Hand-over note: four-wheeled garden dump cart

I visited a garden-centre chain that wants its own hand cart: four wheels, pulled and steered by a handle, with a tub that tips to empty. Their customers are home gardeners, many over sixty, who move soil, mulch and firewood and don't want to shovel it out again. They expect 50,000 a year.

What they ask for:
- Holds at least 35 litres. Carries 80 kg, and tips with 65 kg of wet soil in it.
- Tub stands at 75 degrees or more from level when tipped.
- Released with one gloved hand, 40 N at most. Locks itself when the tub comes down.
- Passes a 540 mm garden gate.
- Follows a path bend of 1.1 m radius, measured to the middle of the rear axle.
- Pulled without stooping: grip at least 700 mm above the ground with the handle at 45 degrees.
- Survives a 250 N tug along the handle, and being bumped over a 50 mm kerb when loaded.
- Weighs 11 kg or less, as it gets lifted into cars.
- Stays outdoors all year, in sun, wet soil and frost to -15 °C.

The chain stocks one spare tyre, and the wheels must take it: 10 x 3.50-4 with inner tube and straight TR13 valve, 254 mm across, 85 mm wide, 101.6 mm bead seat, 55 mm between the flanges, 2.1 bar.

Price: it sells at 99 euros, so it must leave our works for 35 or less.

We make pressed-steel and plastic garden goods. Two limits: we have no lathe capacity for this volume, and final fitting is done by seasonal staff, so one spanner size throughout.

The designer's answer:

**What the loads come to**

I size for 1,000 N in the tub, which is the 80 kg plus a quarter. All positions are from the tub's tipping pivot. The load's centre lies about 148 mm ahead of it, the front axle 404 mm ahead and the rear axle 133 mm behind. The front axle then carries 1,000 x 281/537 = 523 N, or 262 N a wheel.

A 254 mm wheel against a 50 mm kerb needs 1.31 times its load as a horizontal push: 686 N for the front pair. A 250 N tug at 45 degrees pulls 177 N forward and 177 N up. I add 100 N sideways at the grip, for someone who leans on it.

**Tipping without the tail hitting the wheels**

The plain layout keeps all four wheels on the chassis and turns the tub over the rear axle. Its tail must then swing down between the rear tyres, which are 2 x (198 - 42.5) = 311 mm apart. A tub that narrow loses much of its volume, or grows long.

Instead I fix the rear axle to the tub. When the nose is lifted, the rear wheels roll forward under the chassis and never meet the tail. The tub can spread over the wheels to 478 mm at its rim. The wheelbase shrinks from 537 to 259 mm, which leaves 4.7 mm between front and rear tyres.

Two tube braces run from the tub's floor to the rear axle. At 83 degrees they lie against two lips of the rear cross member and end the travel. The chassis then stands 2.5 degrees nose-up, so the tub is at about 85 degrees from level.

**A tub that is light and does not rust**

Sheet steel of 0.8 mm weighs 6.3 kg per square metre; 2.8 mm of polypropylene weighs 2.5. I take PP, ordered in an impact grade with carbon black for frost and sun. The walls are 2.8 mm. The floor and lowest band are 4 mm, because all the bolts and both pivots sit there. Three channels 14 mm deep stiffen the floor.

The tub turns on flanged steel bushes. The pivot bolts clamp these to the rails, so no pivot bolt squeezes plastic.

**One bow to unlock and lift**

A separate catch and lifting grip would take two hands. I use one 8 mm rod bent to a U under the nose. Its two tips stand at least 7 mm deep in slots of the front cross member. Pulling the bow 10 mm frees them, and the same bow lifts the tub.

Each leg has a spring of 1.0 mm wire with nine coils of 13.1 mm mean diameter, about 0.43 N/mm. Pressed 20.5 mm at full pull, the two give 18 N.

Lifting 65 kg takes 638 x 281/656 = 273 N at the bow, about 300 N with the tub. Each leg bends 150 N over 54 mm: 161 MPa in C45 steel. The slotted flange is a ramp at 20 degrees off upright, so bevelled tips slide down it and snap in.

**Steering that does not narrow the cart's stance**

A front axle that turns as a whole about its middle is simplest. At 30 degrees each wheel would move 99 mm fore or aft, and a kerb hitting one wheel with 343 N would twist the handle with 343 x 0.198 = 68 Nm. Kingpins 78 mm inboard of the wheels cut these to 39 mm and 27 Nm.

The drawbar turns on a central post. Its pin, 41 mm ahead, shifts a tie bar that turns two arms of the same 41 mm. Both wheels take the same angle, so the tyres scrub a little in a bend. A stop plate under the drawbar meets a front leg at 30 degrees, so the linkage does not take the stop load when the handle is pushed over.

The tug bends the post with 177 x (219 - 28) mm = 34 Nm. In 16 mm rod that is about 85 MPa. The 100 N sideways acts 599 mm above the beam and adds 60 Nm across it, 171 MPa together. The post passes through the axle beam and is welded to both walls.

**Getting kerb loads past the front bolts**

The front axle beam hangs on two legs, each held by one M8 bolt. The kerb's 686 N acts 145 mm below those joints: 99 Nm, or 50 Nm a leg. Pried over half a 35 mm tab, that pulls about 2.8 kN on a bolt in 2 mm sheet. A channel from under the beam back to the rear cross member takes it as roughly 1 kN of thrust.

**Wheels and handle to the price**

Ball bearings would need eight a cart. Moulded PA6 bushes on 16 mm axles carry 262 N over two 16 mm lengths, 0.5 MPa on average. The outer bush takes four fifths of the load, about 0.8 MPa; wear in wet grit must be tested before release. The rim is one moulding of glass-filled PP with ribs on both sides of its web.

With no lathes, the axles are plain bar with chamfered ends, cross-drilled for split pins behind standard washers.

The handle is 20 x 1.5 mm tube in S355, with its loop 808 mm from the fork's bolt. The 100 N sideways gives 78 Nm where it leaves the coupling, 208 MPa.

**How the pieces are made at 50,000 a year**

- **Rails, cross members, legs, brackets and arms** are blanked in press dies, and bent where they are not flat. Each keeps one thickness, with holes clear of the bends.
- **Drawbar and axle beam** are sawn from one stock tube, 30 x 20 x 1.5 mm, and drilled in jigs.
- **Frames** are MIG welded in jigs and powder coated, so bush bores leave room for the coat.
- **Tub, rims, coupling and small bushes** are injection moulded, with draft. The tub's side holes and the rim's valve hole are drilled afterwards. The tub's two labels are PP film, fused on with a hot press.
- **Pivot bushes and tie-bar bolts** are cold headed and zinc plated.

Bought in are tyres, tubes, M8 bolts and lock nuts, washers, split pins, slotted pins, the drawbar's end plug and the printed labels.

**Order of assembly**

1. Weld and coat the frames.
2. Push the steering bushes into their sleeves. Set the thrust ring and drawbar on the post, and pin them. Add tie bar and stub axles.
3. Bolt the front axle and its brace to the chassis.
4. Fuse the labels to the tub. Build the latch, then bolt latch, rear axle frame and braces to the tub.
5. Set the tub between the rails and fit the pivot bushes from inside.
6. Fit the wheels, then the handle.

**Check against the brief**

- **Volume:** met, about 40 litres.
- **80 kg carried, 65 kg tipped:** to be tested, above all in the tub's floor round the latch bolts. By sum the latch rod has 161 MPa, and a stub axle 262 N x 78 mm, 51 MPa.
- **Tipping angle:** met, 83 degrees on the chassis and 85 from level.
- **Release force:** 18 N from the springs at the end of travel; with friction and mud it is to be tested. Room for a glove is not shown: the bow leaves 82 mm between its legs and 25 mm above the drawbar, so it must be tried, and reshaped if fingers catch.
- **Self-locking:** to be tested. With springs of 1.1 mm wire the ramp would need an estimated 21 N or more, and the empty tub gives about 20, so it would have to be dropped or pushed home. The 1.0 mm wire cuts this to 21 x 0.43/0.63 = 14 N. The friction in this is a guess, so gentle closing on a muddy ramp is to be tested, as is the springs' hold over a kerb.
- **Gate:** met with the wheels straight, 482 mm over the valve caps. At full lock the front tyres span about 551 mm, so the cart must be steered straight through.
- **Bend:** met, 537/tan 30° = 930 mm.
- **Grip height:** met, 213 + 808 x sin 45° = 784 mm.
- **250 N tug:** to be tested. At 45 degrees the post has about 85 MPa by sum, or 171 with the sideways load, but that does not cover the welds and the beam's walls, which are still to be worked out.
- **Kerb:** to be tested.
- **Mass:** missed. I estimate 13.3 kg, with four glass-filled rims of about 175 g; the thick floor, braces, rims and steering stop cost the difference. No cheap change saves 2.3 kg: will the chain take a heavier cart, or a dearer one?
- **Weather and frost:** to be tested.
- **Spare tyre:** the rim has its seat, width and valve hole. At 2.1 bar plain PP would be near its limit for steady stress, and an over-pumped rim can burst. So the rim is moulded in PP with 30% glass fibre, about a quarter heavier, and has "MAX 2.1 BAR" raised on its outer flange. It must not be pumped harder; creep is to be tested, and the rim must be burst-tested.
- **35 euros:** not costed. Plain bushes, moulded rims, strip pressings and shared stock tube serve it.
- **One spanner:** met, 13 mm throughout.

Other points stay open. The front wheels must point ahead for the last few degrees of tipping, or the tyres touch; the 4.7 mm gap must be checked against the tyres' tolerance. At full lock the inner tyre passes the front leg by an estimated 1 mm with the loosest bushes. If they rub, the stop must come earlier: 28 degrees still gives a 1,010 mm bend. A sideways push of roughly 30 N at the tub's top can topple the cart while its tub is up. A label on each side of the tub is to warn against leaning on it while it is up. Its wording is not in the model yet, and it does not remove the hazard: a fold-out prop on each side is needed, as the 540 mm gate leaves too little room for a wider stance. Lifting a full tub takes about 300 N, which is heavy for an older user. The labels are also to call for two people to tip a full tub, one at the bow and one at a front corner of the rim, with feet clear of the wheels as they close up. The chain must say whether that will do; if not, the tub needs a lifting aid.

These points, the open tests, the costing and the chain's answer on mass hold up the cart's release.

design.py (build123d, millimetres) builds the pieces and their assembly, and ends with product, the parts list, where each made piece names the folder of its shop programs. Part 1 of 2:

FILE: design.py
from math import asin, atan2, cos, degrees, hypot, pi, radians, sin, tan

from build123d import *


# Garden dump cart, drawn tipped. Chassis and tub are sized from the tipping pivot, as they lie with the tub down: x to the rear, z up.
TIP = 83
AXLE_Z, FRONT_X, REAR_X = -163, -404, 133
WHEEL_Y = 198
DRAFT = 0.6
TAPER = tan(radians(DRAFT))
AXLE_D, AXLE_HOLE, WELD_HOLE, AXLE_CHAMFER = 16, 16.5, 16.2, 1
BOX_W, BOX_H, BOX_WALL, BOX_R, BOX_HOLE = 30, 20, 1.5, 3, 22.2  # the tube of drawbar and axle beam
BRACKET_W, BRACKET_T, BRACKET_BEND = 35, 3, 5  # the strip of front legs and rear bracket
M8_HOLE, BOLT_L, WASHER_T, LARGE_WASHER_T, AXLE_WASHER_T, AXLE_END = 8.5, 25, 1.6, 1.5, 3, 7
SHOULDER_D, SHOULDER_L, SHOULDER_HOLE, STUD_L = 11, 4, 11.5, 18  # the tie bar's bolts: shoulder and M8 stud
HEAD_AF, HEAD_H, COLLAR_D, COLLAR_T = 13, 7, 17, 1.5

# Tub: three bands, each from its foot to its top (z, front, rear, half width, corner radius), and the radius at its foot
FLOOR_Z, LEDGE_Z, STEP_Z, TOP_Z, LEDGE_R = -16, 14, 86, 149, 1.2
WALL, FLOOR_T = 2.8, 4  # the floor and the lowest band, which take all the bolts, are thicker
BANDS = [((FLOOR_Z, -467, 130, 141.5, 22), (LEDGE_Z, -469, 157, 142.5, 26), 5),
         ((LEDGE_Z, -479, 162, 168, 44), (STEP_Z, -507, 217, 197, 70), 9),
         ((STEP_Z, -515, 226, 206, 78), (TOP_Z, -526, 236, 224, 88), 6)]
LIP_W, LIP_H, LIP_R, LIP_DRAFT = 15, 14, 8, 4
GUSSET_T, SIDE_GUSSETS, SIDE_GUSSET_PITCH, END_GUSSETS, END_GUSSET_PITCH = 1.4, 6, 114, 4, 86
GROOVE_PITCH, GROOVE_W, GROOVE_LEAN = 100, 32, 25
GROOVE_H = 14
PAD_X, PAD_L, PAD_Z, PAD_H, PAD_T = -183, 124, 97, 28, 2
LABEL_L, LABEL_H, LABEL_T = 116, 25, 0.3
PIVOT_D, PIVOT_HOLE, PIVOT_L, PIVOT_FLANGE, PIVOT_T = 16, 16.5, 8.5, 22, 2  # the steel bushes that the tub turns on

# Chassis
RAIL_T, RAIL_Y, RAIL_FRONT, RAIL_TOP, RAIL_FOOT, RAIL_FLANGE, RAIL_BEND = 2, 145, -425, 12, -33, 15, 2.5
RAIL_EYE, RAIL_FLANGE_END, RAIL_RELIEF = 11.5, -19, 5
SHEET_T, SHEET_BEND = 2, 2.5
CROSS_X, CROSS_W, RAMP, RAMP_L, APRON_L, APRON_Y = -385, 45, 20, 18, 35, 66  # front cross member
RIB_X, RIB_W, RIB_RUN, NOTCH_X, NOTCH_Y, STOP_L = -159, 16, 13, -95, 78, 15  # rear cross member
STAY_W, STAY_H, STAY_BOLT_X, STAY_BOLT_Y, STAY_TAB, STAY_HOLE = 38, 11, -110, 10, 15, 22  # front brace

# Front axle and steering
KING_Y, STUB_BEND, KINGPIN_END, PIN_D, STEER = 120, 24, 9, 4, 30
SLEEVE_D, SLEEVE_BORE, SLEEVE_L, SLEEVE_PLAY = 22, 19, 47, 1
LINER_BORE, LINER_L, LINER_FLANGE, LINER_T, LINER_GRIP = 16.8, 14, 25, 1.5, 0.08  # a flanged bush in each end of each sleeve; its bore has room to close in the coated sleeve, on a coated pin
BEAM_Y, BEAM_Z, BEAM_DRAIN, LAND = 138, -115, 8, 3
ARM_Z, ARM_L, ARM_T, ARM_W, TIE_T, TIE_W, TIE_PIN_D = -131, 41, 4, 30, 3, 25, 14
BOSS_D, BOSS_BLEND = 3 * TIE_PIN_D, 15  # tie bar and stop plate swell round the steering pin, to 1.5 diameters from its centre
WING_T, WING_ROOT, WING_TIP, WING_NOSE = 3, 78, 18, 6
LEG_TAB_Y, LEG_SHOULDER = 70, BRACKET_BEND + 3 * BRACKET_T
YOKE_Z, STAY_Z = BEAM_Z + BOX_H / 2, BEAM_Z - BOX_H / 2 - SHEET_T
BEARING_L = SLEEVE_L + 2 * LINER_T + SLEEVE_PLAY
POST_FOOT, POST_PIN_Z = BEAM_Z - BOX_H / 2 - LAND, YOKE_Z + BEARING_L + AXLE_WASHER_T + PIN_D / 2
KINGPIN_HOLE_Z = ARM_Z + BEARING_L + PIN_D / 2
THRUST_D, THRUST_H, THRUST_WALL = 27, 5, 2  # a hollow ring over the post's upper weld, on which the yoke turns
YOKE_SLEEVE_L = SLEEVE_L - THRUST_H
BEAM_HOLES = [(-KING_Y, BOX_HOLE), (0, WELD_HOLE), (KING_Y, BOX_HOLE)]

# Drawbar and handle
DRAW_Z, DRAW_TAIL, HANDLE_X = -77, 29, -623
FORK_T, FORK_BEND, FORK_GAP, FORK_R, FORK_H, FORK_L = 3, 4, 35, 29, 39, 45
DRAW_NOSE = HANDLE_X + FORK_L - FRONT_X
DRAW_HOLES = [(-ARM_L, TIE_PIN_D + 0.2), (0, BOX_HOLE)]
TIE_PIN_L, WING_Z = DRAW_Z + BOX_H / 2 - ARM_Z + ARM_T, DRAW_Z - BOX_H / 2 - WING_T
KNUCKLE_R, KNUCKLE_W, KNUCKLE_WALL, SOCKET_D = 27, 34, 2.5, 20.4  # the coupling's drum and socket
HANDLE_D, HANDLE_BEND = 20, 38
HANDLE_WALL, HANDLE_FOOT = 1.5, 22
NECK, HANDLE_L, LOOP_ANGLE, LOOP_GAP = 636, 808, 36, 24
GRIP_D, GRIP_BORE, GRIP_L = 30, 18.5, 98

# Rear axle frame
REAR_BRACKET_X, REAR_LEG_Y, REAR_BOLT_Y, REAR_LEG_END = 108, 130, 62, 17
BRACE_D, BRACE_BEND = 16, 32
BRACE_WALL, BRACE_VENT, VENT_AT = 2, 4, 7  # drain holes, where the flattened ends begin to swell
BRACE_SWELL = 1.2 * BRACE_D  # from flat to round
BRACE_X, BRACE_Y, BRACE_SPLAY = -80, 56, 18
FOOT_END, FOOT_L, FOOT_RUN = 13, 23, 42  # the bend stands clear of the flattened foot
EYE_END, EYE_L, EYE_RUN = 16, 30, 44

# Latch
LATCH_X, LATCH_W, LATCH_L, LATCH_H, LATCH_BOLT_X, LATCH_BOLT_Y = -446, 46, 200, 32, -436, 65
ROD_D, ROD_HOLE, ROD_Y, ROD_Z, ROD_BEND, BOW_X = 8, 8.6, 45, -38, 16, -523
ROD_FLOAT = 5  # the right leg runs in slots, which take up the scatter of the rod's bends
KEEPER_W, KEEPER_H = 19, 11.5  # slots, which take up the tub's side play
ROD_BITE, ROD_LAND, LATCH_TRAVEL, ROD_PIN_D, ROD_PIN_L = 8, 1, 10, 2.5, 14
EYELET_D, EYELET_HOLE, EYELET_L, EYELET_FLANGE, EYELET_T, EYELET_BARB, EYELET_SLIT = 10, 10.3, 4.2, 12, 1.5, 0.4, 3  # bushes in the rear flange
GUIDE_D, GUIDE_BORE, GUIDE_FLANGE, GUIDE_T = 11.2, 8.3, 17, 2.5
SPRING_D, SPRING_WIRE, SPRING_COILS, SPRING_FREE = 14.1, 1, 9, 46
ROD_TIP_X = CROSS_X - CROSS_W / 2 - (FLOOR_Z - ROD_Z - ROD_D / 2 + ROD_LAND) * tan(radians(RAMP)) + ROD_BITE
EYELET_X = LATCH_X + LATCH_W / 2 - SHEET_T
ROD_PIN_X = EYELET_X - EYELET_T - ROD_PIN_D / 2
SPRING_X = LATCH_X - LATCH_W / 2 + SHEET_T
GUIDE_X = ROD_PIN_X - ROD_PIN_D / 2
SPRING_L = GUIDE_X - GUIDE_T - SPRING_X
GUIDE_L = GUIDE_X - SPRING_X - LATCH_TRAVEL

# Wheels, from the tyre's middle outward. Bead seat and width between the flanges: tyre size 10 x 3.50-4
TYRE_D, TYRE_W, TYRE_R, TREAD_H, SHOULDER_H, CASING_T, BLOCKS = 254, 85, 34, 3.5, 2, 4, 28
TREAD_ROWS = [(2, 21), (26, 50), (55, 78)]  # degrees round the section, from the crown
BEAD_D, RIM_W, RIM_D, BEAD_W, BEAD_GRIP, HEEL_R = 101.6, 55, 119, 9.5, 0.6, 3
RIM_T, ROOT_T, FLANGE_T, WEB_T = 4, 5.2, 3.5, 3
WELL_D, WELL_W, WEB_Z = 78, 18, -5  # the drop centre is deeper than the flange is high, so that the tyre goes on
RIBS, RIB_T = 8, 2.8
# "MAX 2.1 BAR" on the outer flange: where each letter begins, and its strokes from (x, y) to (x, y) on a 1 mm grid
MARK_R, MARK_W, MARK_T = 51.6, 0.6, 1.5
MARK = [(-14, "0004 0412 1224 2420"), (-10.5, "0003 0314 1423 2320 0222"), (-7, "0024 0420"),
        (-2.5, "0424 2422 2202 0200 0020"), (0.5, "0000"), (1.5, "0314 1410"),
        (5, "0004 0414 1423 2312 1221 2110 1000 0212"), (8.5, "0003 0314 1423 2320 0222"), (12, "0004 0414 1423 2312 1202 1220")]
HUB_D, HUB_BORE, HUB_IN, HUB_OUT = 37, 31, -32, 14
GATE_Z, GATE_T, GATE_HOLE = (HUB_IN + HUB_OUT) / 2, 2, 25  # the rim is filled through a diaphragm between its two bushes, which is then drilled open
VALVE_D, VALVE_ROOT, VALVE_HOLE, VALVE_L, CAP_D, CAP_L = 7.7, 11.2, 11.5, 35, 9.4, 11  # straight valve TR13, and its hole in the rim
FLANK = atan2(RIM_W / 2 - BEAD_W - WELL_W / 2, (BEAD_D - WELL_D) / 2)  # the slope of the well's side
VALVE_SEAT = Pos(WELL_D / 2, 0, WELL_W / 2) * Rot(0, -degrees(FLANK), 0) * Pos(VALVE_HOLE / 2, 0, 0)  # square on that side, so the valve leans out past the hub
TUBE_T, TUBE_PLAY = 1.2, 0.1
BUSH_L, BUSH_BORE, BUSH_FLANGE, BUSH_T, BUSH_GRIP = 16, 16.5, 34, 2, 0.08
KEYS, KEY_W, KEY_H, KEY_L, KEY_PLAY = 3, 5, 1.1, 2.5, 0.15  # lugs under the bush's flange lie in notches of the hub
END_PLAY = 1.5
SPACER_END = WHEEL_Y + HUB_IN - BUSH_T - END_PLAY / 2
WASHER_Y = WHEEL_Y + HUB_OUT + BUSH_T + END_PLAY / 2
PIN_Y = WASHER_Y + AXLE_WASHER_T + PIN_D / 2
WHEEL_COLLAR_D, WHEEL_COLLAR_L, SPACER_D, SPACER_BORE = 21, 18, 21.3, 16.7
SPACER_L = SPACER_END - REAR_LEG_Y - 2 * BRACE_WALL

BASE, TOP = (Align.CENTER, Align.CENTER, Align.MIN), (Align.CENTER, Align.CENTER, Align.MAX)
SIDES = (-1, 1)


def tipped(x, z):
    """Where a point of the tub lies on the chassis when the tub is tipped."""
    return Vector(x, 0, z).rotate(Axis.Y, TIP)


def brace_corners(side):
    """Centre line of a rear brace: tip of the foot, two bends, tip of the eye."""
    run = Vector(cos(radians(BRACE_SPLAY)), side * sin(radians(BRACE_SPLAY)), 0)
    bolt = Vector(BRACE_X, side * BRACE_Y, FLOOR_Z - BRACE_D / 2)
    eye = Vector(REAR_X, side * (REAR_LEG_Y + BRACE_D / 2), AXLE_Z)
    knee = bolt + run * FOOT_RUN
    fall = Vector(eye.X - knee.X, 0, eye.Z - knee.Z).normalized()
    return [bolt - run * FOOT_END, knee, eye - fall * EYE_RUN, eye + fall * EYE_END]


def handle_corners():
    spread = tan(radians(LOOP_ANGLE))
    half = (HANDLE_L - NECK) * spread
    return [Vector(p) for p in ((-HANDLE_FOOT, 0), (NECK, 0), (HANDLE_L, half), (HANDLE_L, -half), (NECK + LOOP_GAP / spread, -LOOP_GAP))]


def rod_corners():
    return [Vector(p) for p in ((ROD_TIP_X, -ROD_Y), (BOW_X, -ROD_Y), (BOW_X, ROD_Y), (ROD_TIP_X, ROD_Y))]


def stub_corners():
    return [Vector(0, 0, KINGPIN_HOLE_Z + KINGPIN_END - AXLE_Z), Vector(0, 0, 0), Vector(0, PIN_Y + AXLE_END - KING_Y, 0)]


# The rear braces end the tipping on two lips of the rear cross member, which lie along them
_knee, _axle = tipped(brace_corners(1)[1].X, brace_corners(1)[1].Z), tipped(REAR_X, AXLE_Z)
_fall = (_axle - _knee).normalized()
STOP_X = _knee.X + ((RAIL_FOOT - _knee.Z) * _fall.X + BRACE_D / 2) / _fall.Z
# Tipped, the chassis stands a little nose-up on its four wheels, and the handle's loop lies on the latch bracket
PITCH = degrees(atan2(_axle.Z - AXLE_Z, _axle.X - FRONT_X))
PIVOT_Z = TYRE_D / 2 - _axle.rotate(Axis.Y, PITCH).Z
_rest = tipped(LATCH_X - LATCH_W / 2, FLOOR_Z - LATCH_H) - Vector(HANDLE_X, 0, DRAW_Z)
HANDLE_ANGLE = degrees(atan2(_rest.Z, _rest.X) + asin(HANDLE_D / 2 / _rest.length))


def strip(points, thickness, bend):
    """Section of a folded strip, from the corners of its centre line and its inside radius."""
    with BuildSketch() as section:
        with BuildLine():
            FilletPolyline(*points, radius=bend + thickness / 2)
        trace(line_width=thickness)
    return section.sketch


def outline(*corners):
    """A polygon of corners (x, y) or (x, y, radius)."""
    with BuildSketch() as shape:
        Polygon(*[c[:2] for c in corners], align=None)
        for x, y, radius in [c for c in corners if len(c) == 3]:
            fillet(shape.vertices().sort_by_distance((x, y, 0))[0], radius)
    face = shape.face()
    return face if face.normal_at().Z > 0 else -face


def bent(corners, radius, d, wall=0):
    """Rod or tube bent at the corners of its centre line."""
    with BuildPart() as rod:
        with BuildLine() as path:
            FilletPolyline(*corners, radius=radius)
        with BuildSketch(Plane(corners[0], z_dir=corners[1] - corners[0])):
            Circle(d / 2)
            if wall:
                Circle(d / 2 - wall, mode=Mode.SUBTRACT)
        sweep(path=path.line)
    return rod.part


def tube(d, bore, length):
    with BuildPart() as ring:
        Cylinder(d / 2, length, align=BASE)
        Hole(bore / 2)
    return ring.part


def band_section(band, z, inset):
    """The tub's outline at height z on one band, set in square to its sloping walls."""
    foot, top, _ = band
    slopes = [(b - a) / (top[0] - foot[0]) for a, b in zip(foot, top)]
    _, front, rear, half, radius = [a + s * (z - foot[0]) for a, s in zip(foot, slopes)]
    front, rear, half = front + inset * hypot(1, slopes[1]), rear - inset * hypot(1, slopes[2]), half - inset * hypot(1, slopes[3])
    with BuildSketch(Plane.XY.offset(z)) as section:
        with Locations(((front + rear) / 2, 0)):
            RectangleRounded(rear - front, 2 * half, radius - inset)
    return section.sketch


def tub_body(inset):
    """The tub as a solid: its outside at inset 0, the room in it at inset WALL."""
    floor = inset * FLOOR_T / WALL
    with BuildPart() as body:
        for band, skin in zip(BANDS, (floor, inset, inset)):
            with BuildPart() as tier:
                loft([band_section(band, z, skin) for z in (band[0][0] + skin, band[1][0] + inset)], ruled=True)
                fillet(tier.edges().group_by(Axis.Z)[0], band[2] - skin)
        for foot, _, _ in BANDS[1:]:
            ledge = body.faces().filter_by(Plane.XY).sort_by_distance((0, foot[3] - 9, foot[0] + inset))[0]
            fillet(ledge.inner_wires()[0].edges(), LEDGE_R + inset)
        with BuildSketch(Plane.YZ.offset(PAD_X)):  # label pads, which run out upward so that they draw
            low, high = PAD_Z + inset, PAD_Z + PAD_H
            wall_y = lambda z: band_section(BANDS[-1], z, inset).bounding_box().max.Y
            half = [(wall_y(low) + PAD_T, low), (wall_y(high) + PAD_T, high), (wall_y(high) + PAD_T + 0.3, high + 10)]
            add(outline(*half, *[(-y, z) for y, z in half[::-1]]))
        extrude(amount=PAD_L / 2 - inset, both=True)
        mouth = GROOVE_W / 2 + floor / cos(radians(GROOVE_LEAN))
        rise = GROOVE_H + floor
        crest = mouth - rise * tan(radians(GROOVE_LEAN))
        with BuildSketch(Plane.YZ):
            with Locations(*[(k * GROOVE_PITCH, FLOOR_Z) for k in (-1, 0, 1)]):
                add(outline((-mouth, 0), (mouth, 0), (crest, rise, 1.5 + floor), (-crest, rise, 1.5 + floor)))
        extrude(amount=-BANDS[-1][1][1], both=True, mode=Mode.SUBTRACT)
    return body.part


def lip_body(inset):
    """The turned rim as a solid: its outside at inset 0, the hollow under it at inset WALL."""
    with BuildPart() as lip:
        with BuildSketch(Plane.XY.offset(TOP_Z - LIP_H)):
            add(band_section(BANDS[-1], TOP_Z, 0).moved(Pos(0, 0, -TOP_Z)))
            offset(amount=LIP_W - inset)
        extrude(amount=LIP_H - inset, taper=LIP_DRAFT)
        fillet(lip.edges().group_by(Axis.Z)[-1], LIP_R - inset)
    return lip.part


def tub_bolts():
    return [(x, side * y) for x, y in ((LATCH_BOLT_X, LATCH_BOLT_Y), (REAR_BRACKET_X, REAR_BOLT_Y), (BRACE_X, BRACE_Y)) for side in SIDES]


def make_tub(pivot_holes=True):
    _, front, rear, half, _ = BANDS[-1][1]
    with BuildPart() as tub:
        add(lip_body(0))
        add(lip_body(WALL), mode=Mode.SUBTRACT)
        for bar, grid in (((GUSSET_T, 3 * half), (SIDE_GUSSET_PITCH, 0, SIDE_GUSSETS, 1)), ((rear - front + half, GUSSET_T), (0, END_GUSSET_PITCH, 1, END_GUSSETS))):
            with BuildPart():  # gussets tie the turned rim to the wall
                with BuildSketch(Plane(((front + rear) / 2, 0, TOP_Z - LIP_H + 1))):
                    with GridLocations(*grid):
                        Rectangle(*bar)
                extrude(amount=LIP_H, taper=-1)
                add(lip_body(WALL / 2), mode=Mode.INTERSECT)
        add(tub_body(0))
        add(tub_body(WALL), mode=Mode.SUBTRACT)
        fillet(tub.faces().sort_by(Axis.Z)[-1].inner_wires()[0].edges(), WALL)
        with Locations(*[(x, y, FLOOR_Z) for x, y in tub_bolts()]):
            Cylinder(M8_HOLE / 2, 4 * FLOOR_T, mode=Mode.SUBTRACT)
        if pivot_holes:
            with Locations(*[(0, side * RAIL_Y) for side in SIDES]):
                Cylinder(PIVOT_HOLE / 2, 2 * PIVOT_L, rotation=(90, 0, 0), mode=Mode.SUBTRACT)
    return tub.part


def make_warning_label():
    """Printed film; z = 0 lies on the tub's pad."""
    with BuildPart() as label:
        with BuildSketch():
            RectangleRounded(LABEL_L, LABEL_H, 3)
        extrude(amount=LABEL_T)
    return label.part


def make_pivot_bush():
    """Its bolt clamps it to the rail, at z = 0, steel on steel; the tub's wall turns on it, free under the flange."""
    with BuildPart() as bush:
        Cylinder(PIVOT_D / 2, PIVOT_L, align=BASE)
        with Locations((0, 0, PIVOT_L)):
            Cylinder(PIVOT_FLANGE / 2, PIVOT_T, align=BASE)
        Hole(M8_HOLE / 2)
    return bush.part


def make_rail(side):
    """The flange turns outward; it stops short of the pivot, where the tub's ledge swings past."""
    web_top, relief = RAIL_TOP - RAIL_T - RAIL_BEND, RAIL_FLANGE_END + RAIL_RELIEF
    with BuildPart() as rail:
        with BuildSketch(Plane.XZ):
            add(outline((RAIL_FRONT, RAIL_FOOT, 6), (RAIL_EYE, RAIL_FOOT, 10), (RAIL_EYE, RAIL_EYE, 11), (relief, RAIL_EYE, 3), (relief, web_top - 3, 2),
                        (RAIL_FLANGE_END, web_top - 3, 2), (RAIL_FLANGE_END, web_top), (RAIL_FRONT, web_top)))
            Circle(M8_HOLE / 2, mode=Mode.SUBTRACT)
        extrude(amount=-side * RAIL_T)
        with BuildSketch(Plane.YZ.offset(RAIL_FRONT)):
            add(strip([(side * RAIL_T / 2, 0), (side * RAIL_T / 2, RAIL_TOP - RAIL_T / 2), (side * RAIL_FLANGE, RAIL_TOP - RAIL_T / 2)], RAIL_T, RAIL_BEND))
        extrude(amount=RAIL_FLANGE_END - RAIL_FRONT, dir=(1, 0, 0))
    return rail.part


def make_front_cross_member():
    """A channel. Its front flange is a ramp, down which the latch rod's tips slide into two slots. Its bolts' heads lie in the tub's grooves."""
    lean, half, z = radians(RAMP), SHEET_T / 2, FLOOR_Z - SHEET_T / 2
    ramp = Plane((-CROSS_W / 2, 0, FLOOR_Z), x_dir=(0, 1, 0), z_dir=(cos(lean), 0, -sin(lean)))
    foot, run = ramp.from_local_coords((0, -APRON_L, half)), APRON_L - RAMP_L
    with BuildPart() as member:
        with BuildSketch(Plane.XZ):
            add(strip([(foot.X, foot.Z), (foot.X + (z - foot.Z) * tan(lean), z), (CROSS_W / 2 - half, z), (CROSS_W / 2 - half, RAIL_FOOT)], SHEET_T, SHEET_BEND))
        extrude(amount=RAIL_Y, both=True)
        with BuildSketch(ramp):
            Rectangle(2 * RAIL_Y, 2 * APRON_L + 2)
            side = [(APRON_Y, -APRON_L, 6), (APRON_Y + run, -RAMP_L, 6), (RAIL_Y, -RAMP_L), (RAIL_Y, 2 * APRON_L)]
            add(outline(*side, *[(-c[0], *c[1:]) for c in side[::-1]]), mode=Mode.SUBTRACT)
            with Locations((0, (ROD_Z - FLOOR_Z + half * sin(lean)) / cos(lean))), GridLocations(2 * ROD_Y, 0, 2, 1):
                SlotOverall(KEEPER_W, KEEPER_H)
        extrude(amount=2 * SHEET_T, both=True, mode=Mode.SUBTRACT)
        with Locations(*[(0, side * GROOVE_PITCH, FLOOR_Z) for side in SIDES]):
            Hole(M8_HOLE / 2)
    return member.part

def make_rear_cross_member():
    """Its rib carries the tub's floor, its low flange takes the front brace, and the lips at its ends stop the rear braces."""
    high, low = FLOOR_Z - SHEET_T / 2, RAIL_FOOT + SHEET_T / 2
    heel = STOP_X - SHEET_T / 2 * tan(atan2(-_fall.Z, -_fall.X) / 2)
    lip = (heel - STOP_L * _fall.X, low - STOP_L * _fall.Z)
    with BuildPart() as member:
        with BuildSketch(Plane.XZ):
            add(strip([(RIB_X, low), (RIB_X, high), (RIB_X + RIB_W, high), (RIB_X + RIB_W + RIB_RUN, low), (heel, low), lip], SHEET_T, SHEET_BEND))
        extrude(amount=RAIL_Y, both=True)
        with BuildSketch(Plane.XY.offset(low)):  # room for the rear braces' nuts
            with Locations((NOTCH_X, 0)):
                RectangleRounded(40, 2 * NOTCH_Y, 6, align=(Align.MIN, Align.CENTER))
        extrude(amount=2 * STOP_L, both=True, mode=Mode.SUBTRACT)
        with Locations(*[(STAY_BOLT_X, side * STAY_BOLT_Y, low) for side in SIDES]):
            Hole(M8_HOLE / 2)
    return member.part

def u_bracket(half, run, drop, end, hole, bolt_y):
    """An inverted U, its top face at z = 0. Its legs lean to a hole at (run, -drop), and go on by end."""
    y, w, depth, shoulder = half - BRACKET_T / 2, BRACKET_W / 2, drop + end, LEG_SHOULDER
    lean = run * (depth - shoulder) / (drop - shoulder)
    with BuildPart() as bracket:
        with BuildSketch(Plane.YZ):
            add(strip([(-y, -depth), (-y, -BRACKET_T / 2), (y, -BRACKET_T / 2), (y, -depth)], BRACKET_T, BRACKET_BEND))
        extrude(amount=2 * BRACKET_W, both=True)
        with BuildSketch(Plane.XZ):
            add(outline((-w, 0), (-w, -shoulder, 10), (lean - w, -depth, end / 2), (lean + w, -depth, end / 2), (w, -shoulder, 10), (w, 0)))
            with Locations((run, -drop)):
                Circle(hole / 2, mode=Mode.SUBTRACT)
        extrude(amount=half, both=True, mode=Mode.INTERSECT)
        with Locations(*[(0, side * bolt_y) for side in SIDES]):
            Hole(M8_HOLE / 2)
    return bracket.part


def make_front_leg(side):
    """Caps the axle beam, which drains through it. Between the two legs the yoke can be lifted onto its post."""
    with BuildPart() as leg:
        add(u_bracket(BEAM_Y + BRACKET_T, FRONT_X - CROSS_X, FLOOR_Z - SHEET_T - BEAM_Z, BOX_H / 2 + LAND, BEAM_DRAIN, GROOVE_PITCH))
        split(bisect_by=Plane((0, side * LEG_TAB_Y, 0), z_dir=(0, side, 0)))
    return leg.part


def make_rear_bracket():
    return u_bracket(REAR_LEG_Y, REAR_X - REAR_BRACKET_X, FLOOR_Z - AXLE_Z, REAR_LEG_END, WELD_HOLE, REAR_BOLT_Y)


def box_tube(start, end, holes):
    """Box tube along x, with upright holes (x, diameter)."""
    with BuildPart() as box:
        with BuildSketch(Plane.YZ.offset(start)):
            RectangleRounded(BOX_W, BOX_H, BOX_R)
            offset(amount=-BOX_WALL, mode=Mode.SUBTRACT)
        extrude(amount=end - start)
        for x, d in holes:
            with Locations((x, 0)):
                Hole(d / 2)
    return box.part


def make_axle_beam():
    return box_tube(-BEAM_Y, BEAM_Y, BEAM_HOLES)


def make_stop_plate():
    """Two swept wings under the drawbar; at full lock the nose of one meets the edge of a front leg."""
    edge = (CROSS_X - FRONT_X) * (WING_Z - BEAM_Z) / (FLOOR_Z - SHEET_T - LEG_SHOULDER - BEAM_Z) - BRACKET_W / 2
    back, tip = edge - WING_NOSE, BEAM_Y + 10
    at_lock = [(back, BOX_W - 5), (back, BEAM_Y - 12, 3), (edge, BEAM_Y - 5, 3), (edge, tip, 4), (edge - WING_TIP, tip, 6)]
    half = [*[(*list(Vector(x, y).rotate(Axis.Z, STEER))[:2], *r) for x, y, *r in at_lock], (-WING_ROOT, BOX_W / 2, 10)]
    with BuildPart() as plate:
        with BuildSketch() as blank:
            add(outline(*half, *[(x, -y, *r) for x, y, *r in half[::-1]]))
            with Locations((-ARM_L, 0)):
                Circle(BOSS_D / 2)
                fillet([v for v in blank.vertices() if v.X > -ARM_L and abs(v.Y) > 1], BOSS_BLEND)
                Circle(TIE_PIN_D / 2 + 0.1, mode=Mode.SUBTRACT)
        extrude(amount=WING_T)
    return plate.part


def make_steering_arm():
    with BuildPart() as arm:
        with BuildSketch():
            SlotCenterPoint((ARM_L / 2, 0), (0, 0), ARM_W)
            Circle(WELD_HOLE / 2, mode=Mode.SUBTRACT)
            with Locations((ARM_L, 0)):
                Circle(M8_HOLE / 2, mode=Mode.SUBTRACT)
        extrude(amount=ARM_T)
    return arm.part


def make_tie_bar():
    with BuildPart() as bar:
        with BuildSketch() as blank:
            SlotCenterToCenter(2 * KING_Y, TIE_W, rotation=90)
            Circle(BOSS_D / 2)
            fillet([v for v in blank.vertices() if 1 < abs(v.Y) < BOSS_D / 2], BOSS_BLEND)
            Circle(TIE_PIN_D / 2 + 0.4, mode=Mode.SUBTRACT)
            with GridLocations(0, 2 * KING_Y, 1, 2):
                Circle(SHOULDER_HOLE / 2, mode=Mode.SUBTRACT)
        extrude(amount=TIE_T)
    return bar.part


def make_front_brace():
    """A channel from under the axle beam, where the yoke post's weld fills its hole, up to the rear cross member."""
    low, high = STAY_Z + SHEET_T / 2, RAIL_FOOT - SHEET_T / 2
    start, end = Vector(FRONT_X + BOX_W / 2 + LAND, 0, low), Vector(STAY_BOLT_X - STAY_TAB, 0, high)
    y, drop = STAY_W / 2 + SHEET_BEND + SHEET_T / 2, SHEET_T / 2 - STAY_H
    with BuildPart() as brace:
        with BuildSketch(Plane.XZ):
            add(strip([(FRONT_X - BOX_W / 2, low), (start.X, low), (end.X, high), (STAY_BOLT_X + STAY_TAB - 1, high)], SHEET_T, 2 * SHEET_T))
        extrude(amount=STAY_W / 2, both=True)
        fillet(brace.edges().filter_by(Axis.Z).group_by(Axis.X)[-1], 5)
        fillet(brace.edges().filter_by(Axis.Z).group_by(Axis.X)[0], 12)  # the tie bar's boss swings past here at full lock
        with BuildSketch(Plane((start + end) / 2, x_dir=(0, 1, 0), z_dir=end - start)):
            add(strip([(-y, drop), (-y, 0), (y, 0), (y, drop)], SHEET_T, SHEET_BEND))
        extrude(amount=(end - start).length / 2 - 3 * SHEET_T, both=True)
        with Locations((FRONT_X, 0, low)):
            Hole(STAY_HOLE / 2)
        with Locations(*[(STAY_BOLT_X, side * STAY_BOLT_Y, high) for side in SIDES]):
            Hole(M8_HOLE / 2)
    return brace.part


def make_sleeve():
    return tube(SLEEVE_D, SLEEVE_BORE, SLEEVE_L)


def make_yoke_sleeve():
    return tube(SLEEVE_D, SLEEVE_BORE, YOKE_SLEEVE_L)


def make_thrust_ring():
    """Stands on the axle beam, at z = 0. Its hollow clears the 2 mm fillet between post and top wall; the yoke's lower bush bears on its top."""
    bore, out, roof = AXLE_HOLE / 2, THRUST_D / 2, THRUST_H - THRUST_WALL
    with BuildPart() as ring:
        with BuildSketch(Plane.XZ):
            add(outline((out, 0), (out - TAPER * THRUST_H, THRUST_H, 0.5), (bore, THRUST_H), (bore, roof), (out - THRUST_WALL - TAPER * roof, roof, 1), (out - THRUST_WALL, 0)))
        revolve(axis=Axis.Z)
    return ring.part


def make_steering_bush():
    """z = 0 seats on the sleeve's end; the flange takes the thrust."""
    bore, out = LINER_BORE / 2, (SLEEVE_BORE + LINER_GRIP) / 2
    with BuildPart() as bush:
        with BuildSketch(Plane.XZ):
            add(outline((bore, LINER_T), (bore + TAPER * (LINER_L + LINER_T), -LINER_L), (out - TAPER * LINER_L, -LINER_L), (out, 0), (LINER_FLANGE / 2, 0), (LINER_FLANGE / 2, LINER_T)))
        revolve(axis=Axis.Z)
    return bush.part


def make_wheel_collar():
    return tube(WHEEL_COLLAR_D, WELD_HOLE, WHEEL_COLLAR_L)


def make_wheel_spacer():
    return tube(SPACER_D, SPACER_BORE, SPACER_L)


def make_yoke_post():
    """Welded all round to both walls of the axle beam. The yoke turns on it, under a washer and a split pin at z = 0."""
    with BuildPart() as post:
        with Locations((0, 0, AXLE_END)):
            Cylinder(AXLE_D / 2, POST_PIN_Z + AXLE_END - POST_FOOT, align=TOP)
        chamfer(post.edges().filter_by(GeomType.CIRCLE), AXLE_CHAMFER)
        Cylinder(PIN_D / 2, 2 * AXLE_D, rotation=(90, 0, 0), mode=Mode.SUBTRACT)
    return post.part


def make_steering_pin():
    with BuildPart() as pin:
        Cylinder(TIE_PIN_D / 2, TIE_PIN_L, align=TOP)
    return pin.part


def make_stub_axle():
    with BuildPart() as stub:
        add(bent(stub_corners(), STUB_BEND, AXLE_D))
        chamfer([f.edge() for f in stub.faces().filter_by(GeomType.PLANE)], AXLE_CHAMFER)
        with Locations((0, PIN_Y - KING_Y, 0), Location((0, 0, KINGPIN_HOLE_Z - AXLE_Z), (0, 90, 0))):
            Cylinder(PIN_D / 2, 2 * AXLE_D, mode=Mode.SUBTRACT)
    return stub.part


def make_rear_axle():
    with BuildPart() as axle:
        Cylinder(AXLE_D / 2, 2 * (PIN_Y + AXLE_END), rotation=(90, 0, 0))
        chamfer(axle.edges().filter_by(GeomType.CIRCLE), AXLE_CHAMFER)
        with GridLocations(0, 2 * PIN_Y, 1, 2):
            Hole(PIN_D / 2)
    return axle.part


def flat_end(plane, length, hole, hole_at):
    """A brace's end pressed shut against the plane's x side; the plane's z runs into the tube."""
    wide = pi * (BRACE_D - BRACE_WALL) / 2 + BRACE_WALL
    shut = Plane(plane.origin + plane.x_dir * (BRACE_D / 2 - BRACE_WALL), plane.x_dir, plane.z_dir)
    with BuildPart() as end:
        with BuildSketch(shut):
            RectangleRounded(2 * BRACE_WALL, wide, 0.3)
        extrude(amount=length)
        for flat, d, mode in (((2 * BRACE_WALL, wide, 0.3), BRACE_D - 0.2, Mode.ADD), ((0.2, wide - 2 * BRACE_WALL, 0.05), BRACE_D - 2 * BRACE_WALL + 0.2, Mode.SUBTRACT)):
            with BuildSketch(shut.offset(length)):
                RectangleRounded(*flat)
            with BuildSketch(plane.offset(length + BRACE_SWELL)):
                RectangleRounded(d, d, d / 2 - 0.1)
            loft(ruled=True, mode=mode)
        with Locations(shut.offset(hole_at)):
            Cylinder(hole / 2, BRACE_D, rotation=(0, 90, 0), mode=Mode.SUBTRACT)
        with Locations(plane.offset(length + VENT_AT)):
            Cylinder(BRACE_VENT / 2, 2 * BRACE_D, rotation=(0, 90, 0), mode=Mode.SUBTRACT)
    return end.part


def make_rear_brace(side):
    foot, knee, elbow, eye = brace_corners(side)
    ends = Plane(foot, (0, 0, 1), knee - foot), Plane(eye, (0, -side, 0), elbow - eye)
    round_from = [p.offset(length + BRACE_SWELL).origin for p, length in zip(ends, (FOOT_L, EYE_L))]
    with BuildPart() as brace:
        add(bent([round_from[0], knee, elbow, round_from[1]], BRACE_BEND, BRACE_D, BRACE_WALL))
        add(flat_end(ends[0], FOOT_L, M8_HOLE, FOOT_END))
        add(flat_end(ends[1], EYE_L, AXLE_HOLE, EYE_END))
    return brace.part


def make_drawbar():
    return box_tube(DRAW_NOSE, DRAW_TAIL, DRAW_HOLES)


def make_drawbar_plug():
    # a plug for tube 30 x 20 shuts the drawbar's tail; its ribs, 0.5 oversize as sold, are drawn squeezed
    head, deep, rib, skin, grip = 4, 13, 1.2, 1.6, 0.05
    slices = [(0, 0, head), (BOX_WALL + rib, -deep, deep), *[(BOX_WALL - grip, -deep * k / 4.6, 0.9) for k in range(1, 5)], (BOX_WALL + rib + skin, -deep, deep)]
    with BuildPart() as plug:
        for k, (inset, z, height) in enumerate(slices, 1):
            with BuildSketch(Plane.XY.offset(z)):
                RectangleRounded(BOX_W - 2 * inset, BOX_H - 2 * inset, max(BOX_R - inset, 0.5))
            extrude(amount=height, mode=Mode.SUBTRACT if k == len(slices) else Mode.ADD)
        fillet(plug.faces().sort_by(Axis.Z)[-1].edges(), 0.4 * head)
    return plug.part


def make_fork():
    x, y = FORK_L - FORK_T / 2, (FORK_GAP + FORK_T) / 2
    with BuildPart() as fork:
        add(strip([(-FORK_R, -y), (x, -y), (x, y), (-FORK_R, y)], FORK_T, FORK_BEND))
        extrude(amount=FORK_R, both=True)
        with BuildSketch(Plane.XZ) as cheek:
            Circle(FORK_R)
            Rectangle(FORK_L, FORK_H, align=(Align.MIN, Align.CENTER))
            fillet(cheek.vertices().filter_by_position(Axis.X, 1, FORK_R), 8)
            Circle(M8_HOLE / 2, mode=Mode.SUBTRACT)
        extrude(amount=FORK_GAP, both=True, mode=Mode.INTERSECT)
    return fork.part


def socket_core():
    """The room for the handle's foot in the coupling."""
    with BuildPart() as core:
        with BuildSketch(Plane.YZ.offset(1.5 * KNUCKLE_WALL - KNUCKLE_R)):
            Circle(SOCKET_D / 2)
        extrude(amount=3 * KNUCKLE_R, taper=-DRAFT)
    return core.part


def make_coupling():
    """A ribbed drum about the bolt (z) with a socket for the handle (x)."""
    half, t = KNUCKLE_W / 2, KNUCKLE_WALL
    with BuildPart() as coupling:
        with BuildSketch(Plane.XZ):
            quarter = [(M8_HOLE / 2 + t + 0.3, t / 2), (M8_HOLE / 2 + t, half), (0, half)]
            drum = [(KNUCKLE_R - 0.3, half), (KNUCKLE_R - t, half), (KNUCKLE_R - t - 0.3, t / 2), *quarter]
            add(outline((KNUCKLE_R, 0), *drum, *[(r, -z) for r, z in drum[::-1]]))
        revolve(axis=Axis.Z)
        with BuildPart():
            Cylinder(SOCKET_D / 2 + t + 0.2, 2 * KNUCKLE_R, rotation=(0, 90, 0))
            Cylinder(KNUCKLE_R - t / 2, KNUCKLE_W, mode=Mode.INTERSECT)
        add(socket_core(), mode=Mode.SUBTRACT)
        Hole(M8_HOLE / 2)
    return coupling.part


def make_handle():
    with BuildPart() as handle:
        add(bent(handle_corners(), HANDLE_BEND, HANDLE_D, HANDLE_WALL))
        Cylinder(M8_HOLE / 2, 2 * HANDLE_D, rotation=(90, 0, 0), mode=Mode.SUBTRACT)
    return handle.part


def make_grip():
    return tube(GRIP_D, GRIP_BORE, GRIP_L)


def make_latch_bracket():
    x = (LATCH_W - SHEET_T) / 2
    with BuildPart() as bracket:
        with BuildSketch(Plane.XZ):
            add(strip([(-x, -LATCH_H), (-x, -SHEET_T / 2), (x, -SHEET_T / 2), (x, -LATCH_H)], SHEET_T, SHEET_BEND))
        extrude(amount=LATCH_L / 2, both=True)
        fillet(bracket.edges().filter_by(Axis.X).group_by(Axis.Z)[0], 5)
        for flange, hole in ((-x, ROD_HOLE), (x, EYELET_HOLE)):
            with BuildSketch(Plane.YZ.offset(flange)):
                with Locations((-ROD_Y, ROD_Z - FLOOR_Z)):
                    Circle(hole / 2)
                with Locations((ROD_Y, ROD_Z - FLOOR_Z)):
                    SlotCenterToCenter(ROD_FLOAT, hole)
            extrude(amount=SHEET_T, both=True, mode=Mode.SUBTRACT)
        with Locations(*[(LATCH_BOLT_X - LATCH_X, side * LATCH_BOLT_Y) for side in SIDES]):
            Hole(M8_HOLE / 2)
    return bracket.part


def make_latch_rod():
    """The tips are bevelled to the slope of the cross member's ramp, so that they slide down it and snap in."""
    with BuildPart() as rod:
        add(bent(rod_corners(), ROD_BEND, ROD_D))
        split(bisect_by=Plane((ROD_TIP_X, 0, ROD_D / 2 - ROD_LAND), z_dir=(-1, 0, tan(radians(RAMP)))))
        with Locations(*[(ROD_PIN_X, side * ROD_Y) for side in SIDES]):
            Hole(ROD_PIN_D / 2)
    return rod.part


def make_latch_bush():
    """Snaps into the bracket's rear flange from inside, at z = 0, and keeps the rod sliding when the ramp presses its tip up.
    It is slit from end to end, so that it closes to let the barb pass; the rod then holds it open."""
    bore, out, catch = GUIDE_BORE / 2, EYELET_D / 2, -SHEET_T - 0.3
    with BuildPart() as bush:
        with BuildSketch(Plane.XZ):
            add(outline((bore + 0.06, EYELET_T), (bore, -EYELET_L), (out - 0.2, -EYELET_L), (out + EYELET_BARB, catch - 0.4), (out + EYELET_BARB, catch),
                        (out, catch), (out, 0), (EYELET_FLANGE / 2, 0), (EYELET_FLANGE / 2, EYELET_T)))
        revolve(axis=Axis.Z)
        with Locations((0, EYELET_FLANGE / 2)):
            Box(EYELET_SLIT, EYELET_FLANGE, 2 * EYELET_L, mode=Mode.SUBTRACT)
    return bush.part


def make_spring_guide():
    """Seats the spring against the rod's pin; its nose ends the rod's travel on the bracket."""
    with BuildPart() as guide:
        Cylinder(GUIDE_FLANGE / 2, GUIDE_T, align=BASE)
        Cone(GUIDE_D / 2 + TAPER * GUIDE_L, GUIDE_D / 2, GUIDE_L, align=BASE)
        Cone(GUIDE_BORE / 2 + TAPER * GUIDE_L, GUIDE_BORE / 2, GUIDE_L, align=BASE, mode=Mode.SUBTRACT)
    return guide.part


def make_latch_spring():
    return tube(SPRING_D, SPRING_D - 2 * SPRING_WIRE, SPRING_L)


def make_shoulder_bolt():
    with BuildPart() as bolt:
        with BuildSketch():
            RegularPolygon(HEAD_AF / 2, 6, major_radius=False)
        extrude(amount=HEAD_H)
        Cylinder(COLLAR_D / 2, COLLAR_T, align=BASE)
        Cylinder(SHOULDER_D / 2, SHOULDER_L, align=TOP)
        Cylinder(4, SHOULDER_L + STUD_L, align=TOP)
    return bolt.part

def make_rim(drilled=True):
    """One piece with a drop centre; eight ribs each side of the web back the bead seats up to the flanges, whose roots are thicker, for 2.1 bar."""
    seat, well, half, t = BEAD_D / 2, WELL_D / 2, RIM_W / 2, RIM_T
    face = half + ROOT_T - 0.5
    side = [(well, WELL_W / 2, 6), (seat, half - BEAD_W, 3), (seat, half - 0.3, HEEL_R), (RIM_D / 2, half + 0.3, 1.5), (RIM_D / 2 - 0.2, half + 0.3 + FLANGE_T, 1.5),
            (seat - ROOT_T + 0.2, face, ROOT_T), (seat - ROOT_T, half - BEAD_W + 1.5, 4), (well - t + 0.3, WELL_W / 2 + t / 2, 6)]
    with BuildPart() as rim:
        with BuildSketch(Plane.XZ):
            add(outline(*side, (well - t, WEB_Z + WEB_T / 2, 1.5), (HUB_D / 2, WEB_Z + WEB_T / 2, 1.5), (HUB_D / 2 - 0.3, HUB_OUT), (HUB_BORE / 2, HUB_OUT),
                        (HUB_BORE / 2 - TAPER * (HUB_OUT - HUB_IN) / 2, GATE_Z), (HUB_BORE / 2, HUB_IN),
                        (HUB_D / 2 - 0.5, HUB_IN), (HUB_D / 2, WEB_Z - WEB_T / 2, 1.5), (well - t, WEB_Z - WEB_T / 2, 1.5),
                        *[(c[0], -c[1], *c[2:]) for c in side[::-1]]))
        revolve(axis=Axis.Z)
        with BuildPart(mode=Mode.PRIVATE) as rib:
            with BuildSketch(Plane.XZ):
                reach = [(well - t / 2, WELL_W / 2 + 1), (seat - t / 2, half - BEAD_W + 1), (seat - t / 2, face - 3)]
                add(outline((HUB_D / 2 - 1.5, HUB_IN + 5), *[(r, -z) for r, z in reach[::-1]], *reach, (HUB_D / 2 - 1.5, HUB_OUT - 2)))
            extrude(amount=RIB_T, both=True)
            with BuildSketch(Plane.YZ):
                add(outline(*[(s * (RIB_T / 2 - abs(z) * TAPER), WEB_Z + z) for s in SIDES for z in (-s * (face + 5), 0, s * (face + 5))]))
            extrude(amount=seat, mode=Mode.INTERSECT)
        with PolarLocations(0, RIBS, start_angle=180 / RIBS):
            add(rib.part)
        with Locations((0, 0, HUB_OUT), (0, 0, HUB_IN)), PolarLocations(HUB_BORE / 2, KEYS):
            Box(2 * (KEY_H + KEY_PLAY), KEY_W + 2 * KEY_PLAY, 2 * (KEY_L + KEY_PLAY), mode=Mode.SUBTRACT)
        with Locations((0, 0, GATE_Z)):
            Cylinder(HUB_BORE / 2, GATE_T)
        with BuildSketch(Plane.XY.offset(face)):  # the pressure mark stands a little proud of the flange
            for left, strokes in MARK:
                for x, y, u, v in [map(int, stroke) for stroke in strokes.split()]:
                    with Locations((left + (x + u) / 2, MARK_R + (y + v) / 2)):
                        Rectangle(hypot(u - x, v - y) + MARK_W, MARK_W, rotation=degrees(atan2(v - y, u - x)))
        extrude(amount=-MARK_T)
        if drilled:
            Hole(GATE_HOLE / 2)
            with Locations(VALVE_SEAT):
                Cylinder(VALVE_HOLE / 2, VALVE_L, mode=Mode.SUBTRACT)
    return rim.part

def make_hub_bush():
    """Two shells tied by ribs under the flange; z = 0 seats on the hub."""
    bore, out, t = BUSH_BORE / 2, (HUB_BORE + BUSH_GRIP) / 2, BUSH_T
    with BuildPart() as bush:
        with BuildSketch(Plane.XZ):
            add(outline((bore + 2 * t * TAPER, t), (bore, -t), (bore + (BUSH_L - t) * TAPER, -BUSH_L), (out - 0.6, -BUSH_L),
                        (out - (BUSH_L - 2) * TAPER, 2 - BUSH_L), (out, 0), (BUSH_FLANGE / 2, 0), (BUSH_FLANGE / 2, t)))
        revolve(axis=Axis.Z)
        with PolarLocations(HUB_BORE / 2, KEYS):
            Box(2 * KEY_H, KEY_W, KEY_L, align=TOP)
        with BuildSketch(Plane.XY.offset(-BUSH_L)):
            Circle(out - t - 0.2)
            Circle(bore + t, mode=Mode.SUBTRACT)
            with PolarLocations(0, 3):
                Rectangle(2 * out, 0.6 * t, mode=Mode.SUBTRACT)
        extrude(amount=BUSH_L, taper=DRAFT, mode=Mode.SUBTRACT)
    return bush.part


def tyre_section(crown=0, side=0):
    """The tyre's section, set in from its crown and from its sides."""
    inside, outside = BEAD_D / 2 + 0.5 + side, TYRE_D / 2 - crown
    with BuildSketch() as section:
        with Locations(((inside + outside) / 2, 0)):
            RectangleRounded(outside - inside, TYRE_W - 2 * side, TYRE_R - (crown + side) / 2)
    return section.sketch


def make_tyre():
    middle, pitch, between = tyre_section().bounding_box().center().X, 360 / BLOCKS, RIM_W - 1
    blocks = []
    for side in SIDES:
        for row, angles in enumerate(TREAD_ROWS):
            with BuildSketch(Plane.XZ) as land:
                add(tyre_section())
                add(tyre_section(TREAD_H + 2, SHOULDER_H + 2), mode=Mode.SUBTRACT)
                add(outline((middle, 0), *[(middle + TYRE_W * cos(radians(a)), side * TYRE_W * sin(radians(a))) for a in angles]), mode=Mode.INTERSECT)
            block = Solid.revolve(land.sketch.face(), 0.72 * pitch, Axis.Z)
            blocks += [block.rotate(Axis.Z, (k + (row == 0) / 2 + side / 4) * pitch) for k in range(BLOCKS)]
    with BuildPart() as tyre:
        with BuildSketch(Plane.XZ):
            add(tyre_section(TREAD_H, SHOULDER_H))
            with Locations(((BEAD_D - BEAD_GRIP) / 2 + 10, 0)):
                RectangleRounded(20, between, HEEL_R)  # beads
                Rectangle(30, between - 2 * BEAD_W + 1, mode=Mode.SUBTRACT)
            add(tyre_section(TREAD_H + CASING_T, SHOULDER_H + CASING_T), mode=Mode.SUBTRACT)
        revolve(axis=Axis.Z)
        add(blocks)
    return tyre.part


def make_inner_tube():
    """As the air presses it into the tyre, and between the beads down into the rim's well, where the valve's base is seated."""
    between = RIM_W / 2 - BEAD_W
    side = [(WELL_D / 2, WELL_W / 2, 6), (BEAD_D / 2, between, 3), (RIM_D / 2 + TYRE_R, between)]
    with BuildSketch(Plane.XZ) as room:
        add(tyre_section(TREAD_H + CASING_T, SHOULDER_H + CASING_T))
        add(outline(*side, *[(c[0], -c[1], *c[2:]) for c in side[::-1]]))
    with BuildPart() as inner:
        revolve(offset(room.sketch, -TUBE_PLAY, mode=Mode.PRIVATE), Axis.Z)
        with Locations(VALVE_SEAT * Pos(0, 0, -TUBE_T)):
            Cone(VALVE_ROOT / 2, VALVE_D / 2, TUBE_T + VALVE_L - CAP_L, align=BASE)
        with Locations(VALVE_SEAT * Pos(0, 0, VALVE_L)):
            Cylinder(CAP_D / 2, CAP_L, align=TOP)
        revolve(offset(room.sketch, -TUBE_PLAY - TUBE_T, mode=Mode.PRIVATE), Axis.Z, mode=Mode.SUBTRACT)
    return inner.part


def hexagon(flats, height):
    with BuildPart() as head:
        with BuildSketch():
            RegularPolygon(flats / 2, 6, major_radius=False)
        extrude(amount=height)
        with BuildSketch(Plane.XZ):
            add(outline((0, 0), (flats, 0), (flats, height - 0.4 * flats), (flats / 2 - 0.3, height), (0, height)))
        revolve(axis=Axis.Z, mode=Mode.INTERSECT)
    return head.part


def make_bolt(d, length, flats, head):
    with BuildPart() as bolt:
        add(hexagon(flats, head))
        Cylinder(d / 2, length, align=TOP)
    return bolt.part


def make_lock_nut(d, flats, body, height):
    with BuildPart() as nut:
        add(hexagon(flats, body))
        with Locations((0, 0, body)):
            Cone(0.46 * flats, 0.4 * flats, height - body, align=BASE)
        Hole(d / 2)
    return nut.part


def make_split_pin(d, length, eye_w, eye_h, longer, shaft):
    """Half-round wire, as opened behind its shaft; the eye's foot is at z = 0."""
    gap, turn = 0.01 * d, radians(60)
    r, h = (eye_w - d) / 2 + gap, eye_h - eye_w / 2
    r_foot = (h * h + gap * gap - r * r) / (2 * (r - gap))
    x, z = (r_foot + gap) * r / (r_foot + r), r_foot * h / (r_foot + r)
    with BuildPart() as pin:
        for side, leg_l in ((1, length + longer), (-1, length)):
            with BuildSketch() as section:
                Circle(d / 2)
                with Locations((side * (gap - d), 0)):
                    Rectangle(2 * d, 2 * d, mode=Mode.SUBTRACT)
            knee, tail = (side * (gap + d - d * cos(turn)), -shaft - d * sin(turn)), leg_l - shaft - d * turn
            with BuildLine(Plane.XZ) as leg:
                Line((side * gap, 0), (side * gap, -shaft))
                TangentArc((side * gap, -shaft), knee, tangent=(0, -1))
                Line(knee, (knee[0] + side * tail * sin(turn), knee[1] - tail * cos(turn)))
            sweep(section.sketch, path=leg.line)
        with BuildLine(Plane.XZ) as eye_line:
            foot = TangentArc((-gap, 0), (-x, z), tangent=(0, 1))
            eye = TangentArc((-x, z), (x, z), tangent=foot % 1)
            TangentArc((x, z), (gap, 0), tangent=eye % 1)
        sweep(section.sketch, path=eye_line.line)
    return pin.part


if __name__ == "__main__":
    CHASSIS = Pos(0, 0, PIVOT_Z) * Rot(0, PITCH, 0)
    TUB = CHASSIS * Rot(0, TIP, 0)
    HANDLE = CHASSIS * Pos(HANDLE_X, 0, DRAW_Z) * Rot(0, -HANDLE_ANGLE, 0)
    DOWN, FORWARD = Rot(180, 0, 0), Rot(0, -90, 0)
    OUT = {side: Rot(-90 * side, 0, 0) for side in SIDES}
    hubs = [(frame * Pos(x, 0, AXLE_Z) * OUT[side]) for frame, x in ((CHASSIS, FRONT_X), (TUB, REAR_X)) for side in SIDES]
    wheels = [hub * Pos(0, 0, WHEEL_Y) * Rot(0, 0, valve) for hub, valve in zip(hubs, (143, 40, 100, 200))]
    kingpins = [CHASSIS * Pos(FRONT_X, side * KING_Y, 0) for side in SIDES]
    yoke = CHASSIS * Pos(FRONT_X, 0, 0)
    pivots = [CHASSIS * Pos(0, side * RAIL_Y, 0) * OUT[-side] for side in SIDES]
    sleeves = [*[k * Pos(0, 0, ARM_Z + LINER_T) for k in kingpins], yoke * Pos(0, 0, YOKE_Z + THRUST_H + LINER_T)]
    links, tie = [k * Pos(-ARM_L, 0, ARM_Z) for k in kingpins], yoke * Pos(-ARM_L, 0, ARM_Z + (SHOULDER_L - TIE_T) / 2)
    pin_holes = [*[hub * Pos(0, 0, PIN_Y) * OUT[-side] for hub, side in zip(hubs, SIDES * 2)], yoke * Pos(0, 0, POST_PIN_Z) * OUT[-1]]
    legs = [TUB * Pos(0, side * ROD_Y, ROD_Z) for side in SIDES]
    (low, _, _, narrow, _), (high, _, _, wide, _), _ = BANDS[-1]
    pad_z, pad_lean = PAD_Z + PAD_H / 2, atan2(wide - narrow, high - low)
    pads = [TUB * Pos(PAD_X, side * (narrow + (pad_z - low) * tan(pad_lean) + PAD_T), pad_z) * OUT[side] * Rot(-side * degrees(pad_lean), 0, 0) for side in SIDES]
    label = make_warning_label()
    # M8 joints: the face under the head, and the thickness that is clamped
    steel = [SHEET_T] * 2 + [BRACKET_T] * 2 + [2 * BRACE_WALL] * 2
    in_tub = [(TUB * Pos(x, y, FLOOR_Z + FLOOR_T + LARGE_WASHER_T), LARGE_WASHER_T + FLOOR_T + t) for (x, y), t in zip(tub_bolts(), steel)]
    in_chassis = [*[(CHASSIS * Pos(CROSS_X, side * GROOVE_PITCH, FLOOR_Z + WASHER_T), WASHER_T + SHEET_T + BRACKET_T) for side in SIDES],
                  *[(CHASSIS * Pos(STAY_BOLT_X, side * STAY_BOLT_Y, RAIL_FOOT + SHEET_T + WASHER_T), WASHER_T + 2 * SHEET_T) for side in SIDES]]
    heads = [*[head for head, _ in in_tub + in_chassis], *[p * DOWN * Pos(0, 0, RAIL_T + WASHER_T) for p in pivots]]
    fork_faces = [CHASSIS * Pos(HANDLE_X, 0, DRAW_Z) * OUT[side] * Pos(0, 0, FORK_GAP / 2 + FORK_T) for side in SIDES]
    under_nuts = [*[head * DOWN * Pos(0, 0, grip) for head, grip in in_tub + in_chassis], fork_faces[1], *[link * DOWN * Pos(0, 0, ARM_T) for link in links]]
    sleeve, arm, stub, collar, spacer = make_sleeve(), make_steering_arm(), make_stub_axle(), make_wheel_collar(), make_wheel_spacer()
    rim, bush, tyre, inner_tube = make_rim(), make_hub_bush(), make_tyre(), make_inner_tube()
    guide, spring, shoulder_bolt = make_spring_guide(), make_latch_spring(), make_shoulder_bolt()
    pivot_bush, steering_bush, latch_bush = make_pivot_bush(), make_steering_bush(), make_latch_bush()
    bolt, nut = make_bolt(8, BOLT_L, 13, 5.3), make_lock_nut(8, 13, 6.8, 9.2)
    washer, large_washer, axle_washer = tube(16, 8.4, WASHER_T), tube(30, 8.4, LARGE_WASHER_T), tube(30, 17, AXLE_WASHER_T)
    axle_pin, latch_pin, spring_pin = make_split_pin(3.6, 22, 7.1, 8, 4, AXLE_D), tube(ROD_PIN_D, 1.5, ROD_PIN_L), tube(PIN_D, 2.4, 24)

    assembly = Compound(children=[
        CHASSIS * Pos(0, -RAIL_Y, 0) * make_rail(-1),  # Left rail-1
        CHASSIS * Pos(0, RAIL_Y, 0) * make_rail(1),  # Right rail-1
        CHASSIS * Pos(CROSS_X, 0, 0) * make_front_cross_member(),  # Front cross member-1
        CHASSIS * make_rear_cross_member(),  # Rear cross member-1
        CHASSIS * Pos(CROSS_X, 0, FLOOR_Z - SHEET_T) * make_front_leg(-1),  # Left front leg-1
        CHASSIS * Pos(CROSS_X, 0, FLOOR_Z - SHEET_T) * make_front_leg(1),  # Right front leg-1
        yoke * Pos(0, 0, BEAM_Z) * Rot(0, 0, 90) * make_axle_beam(),  # Axle beam-1
        yoke * Pos(0, 0, WING_Z) * make_stop_plate(),  # Stop plate-1
        CHASSIS * make_front_brace(),  # Front brace-1
        *[seat * sleeve for seat in sleeves[:2]],  # Sleeve
        sleeves[2] * make_yoke_sleeve(),  # Yoke sleeve-1
        *[seat * end * steering_bush for seat, length in zip(sleeves, (SLEEVE_L, SLEEVE_L, YOKE_SLEEVE_L)) for end in (DOWN, Pos(0, 0, length))],  # Steering bush
        yoke * Pos(0, 0, YOKE_Z) * make_thrust_ring(),  # Thrust ring-1

        *[k * Pos(0, 0, AXLE_Z) * Rot(0, 0, 90 - 90 * side) * stub for k, side in zip(kingpins, SIDES)],  # Stub axle
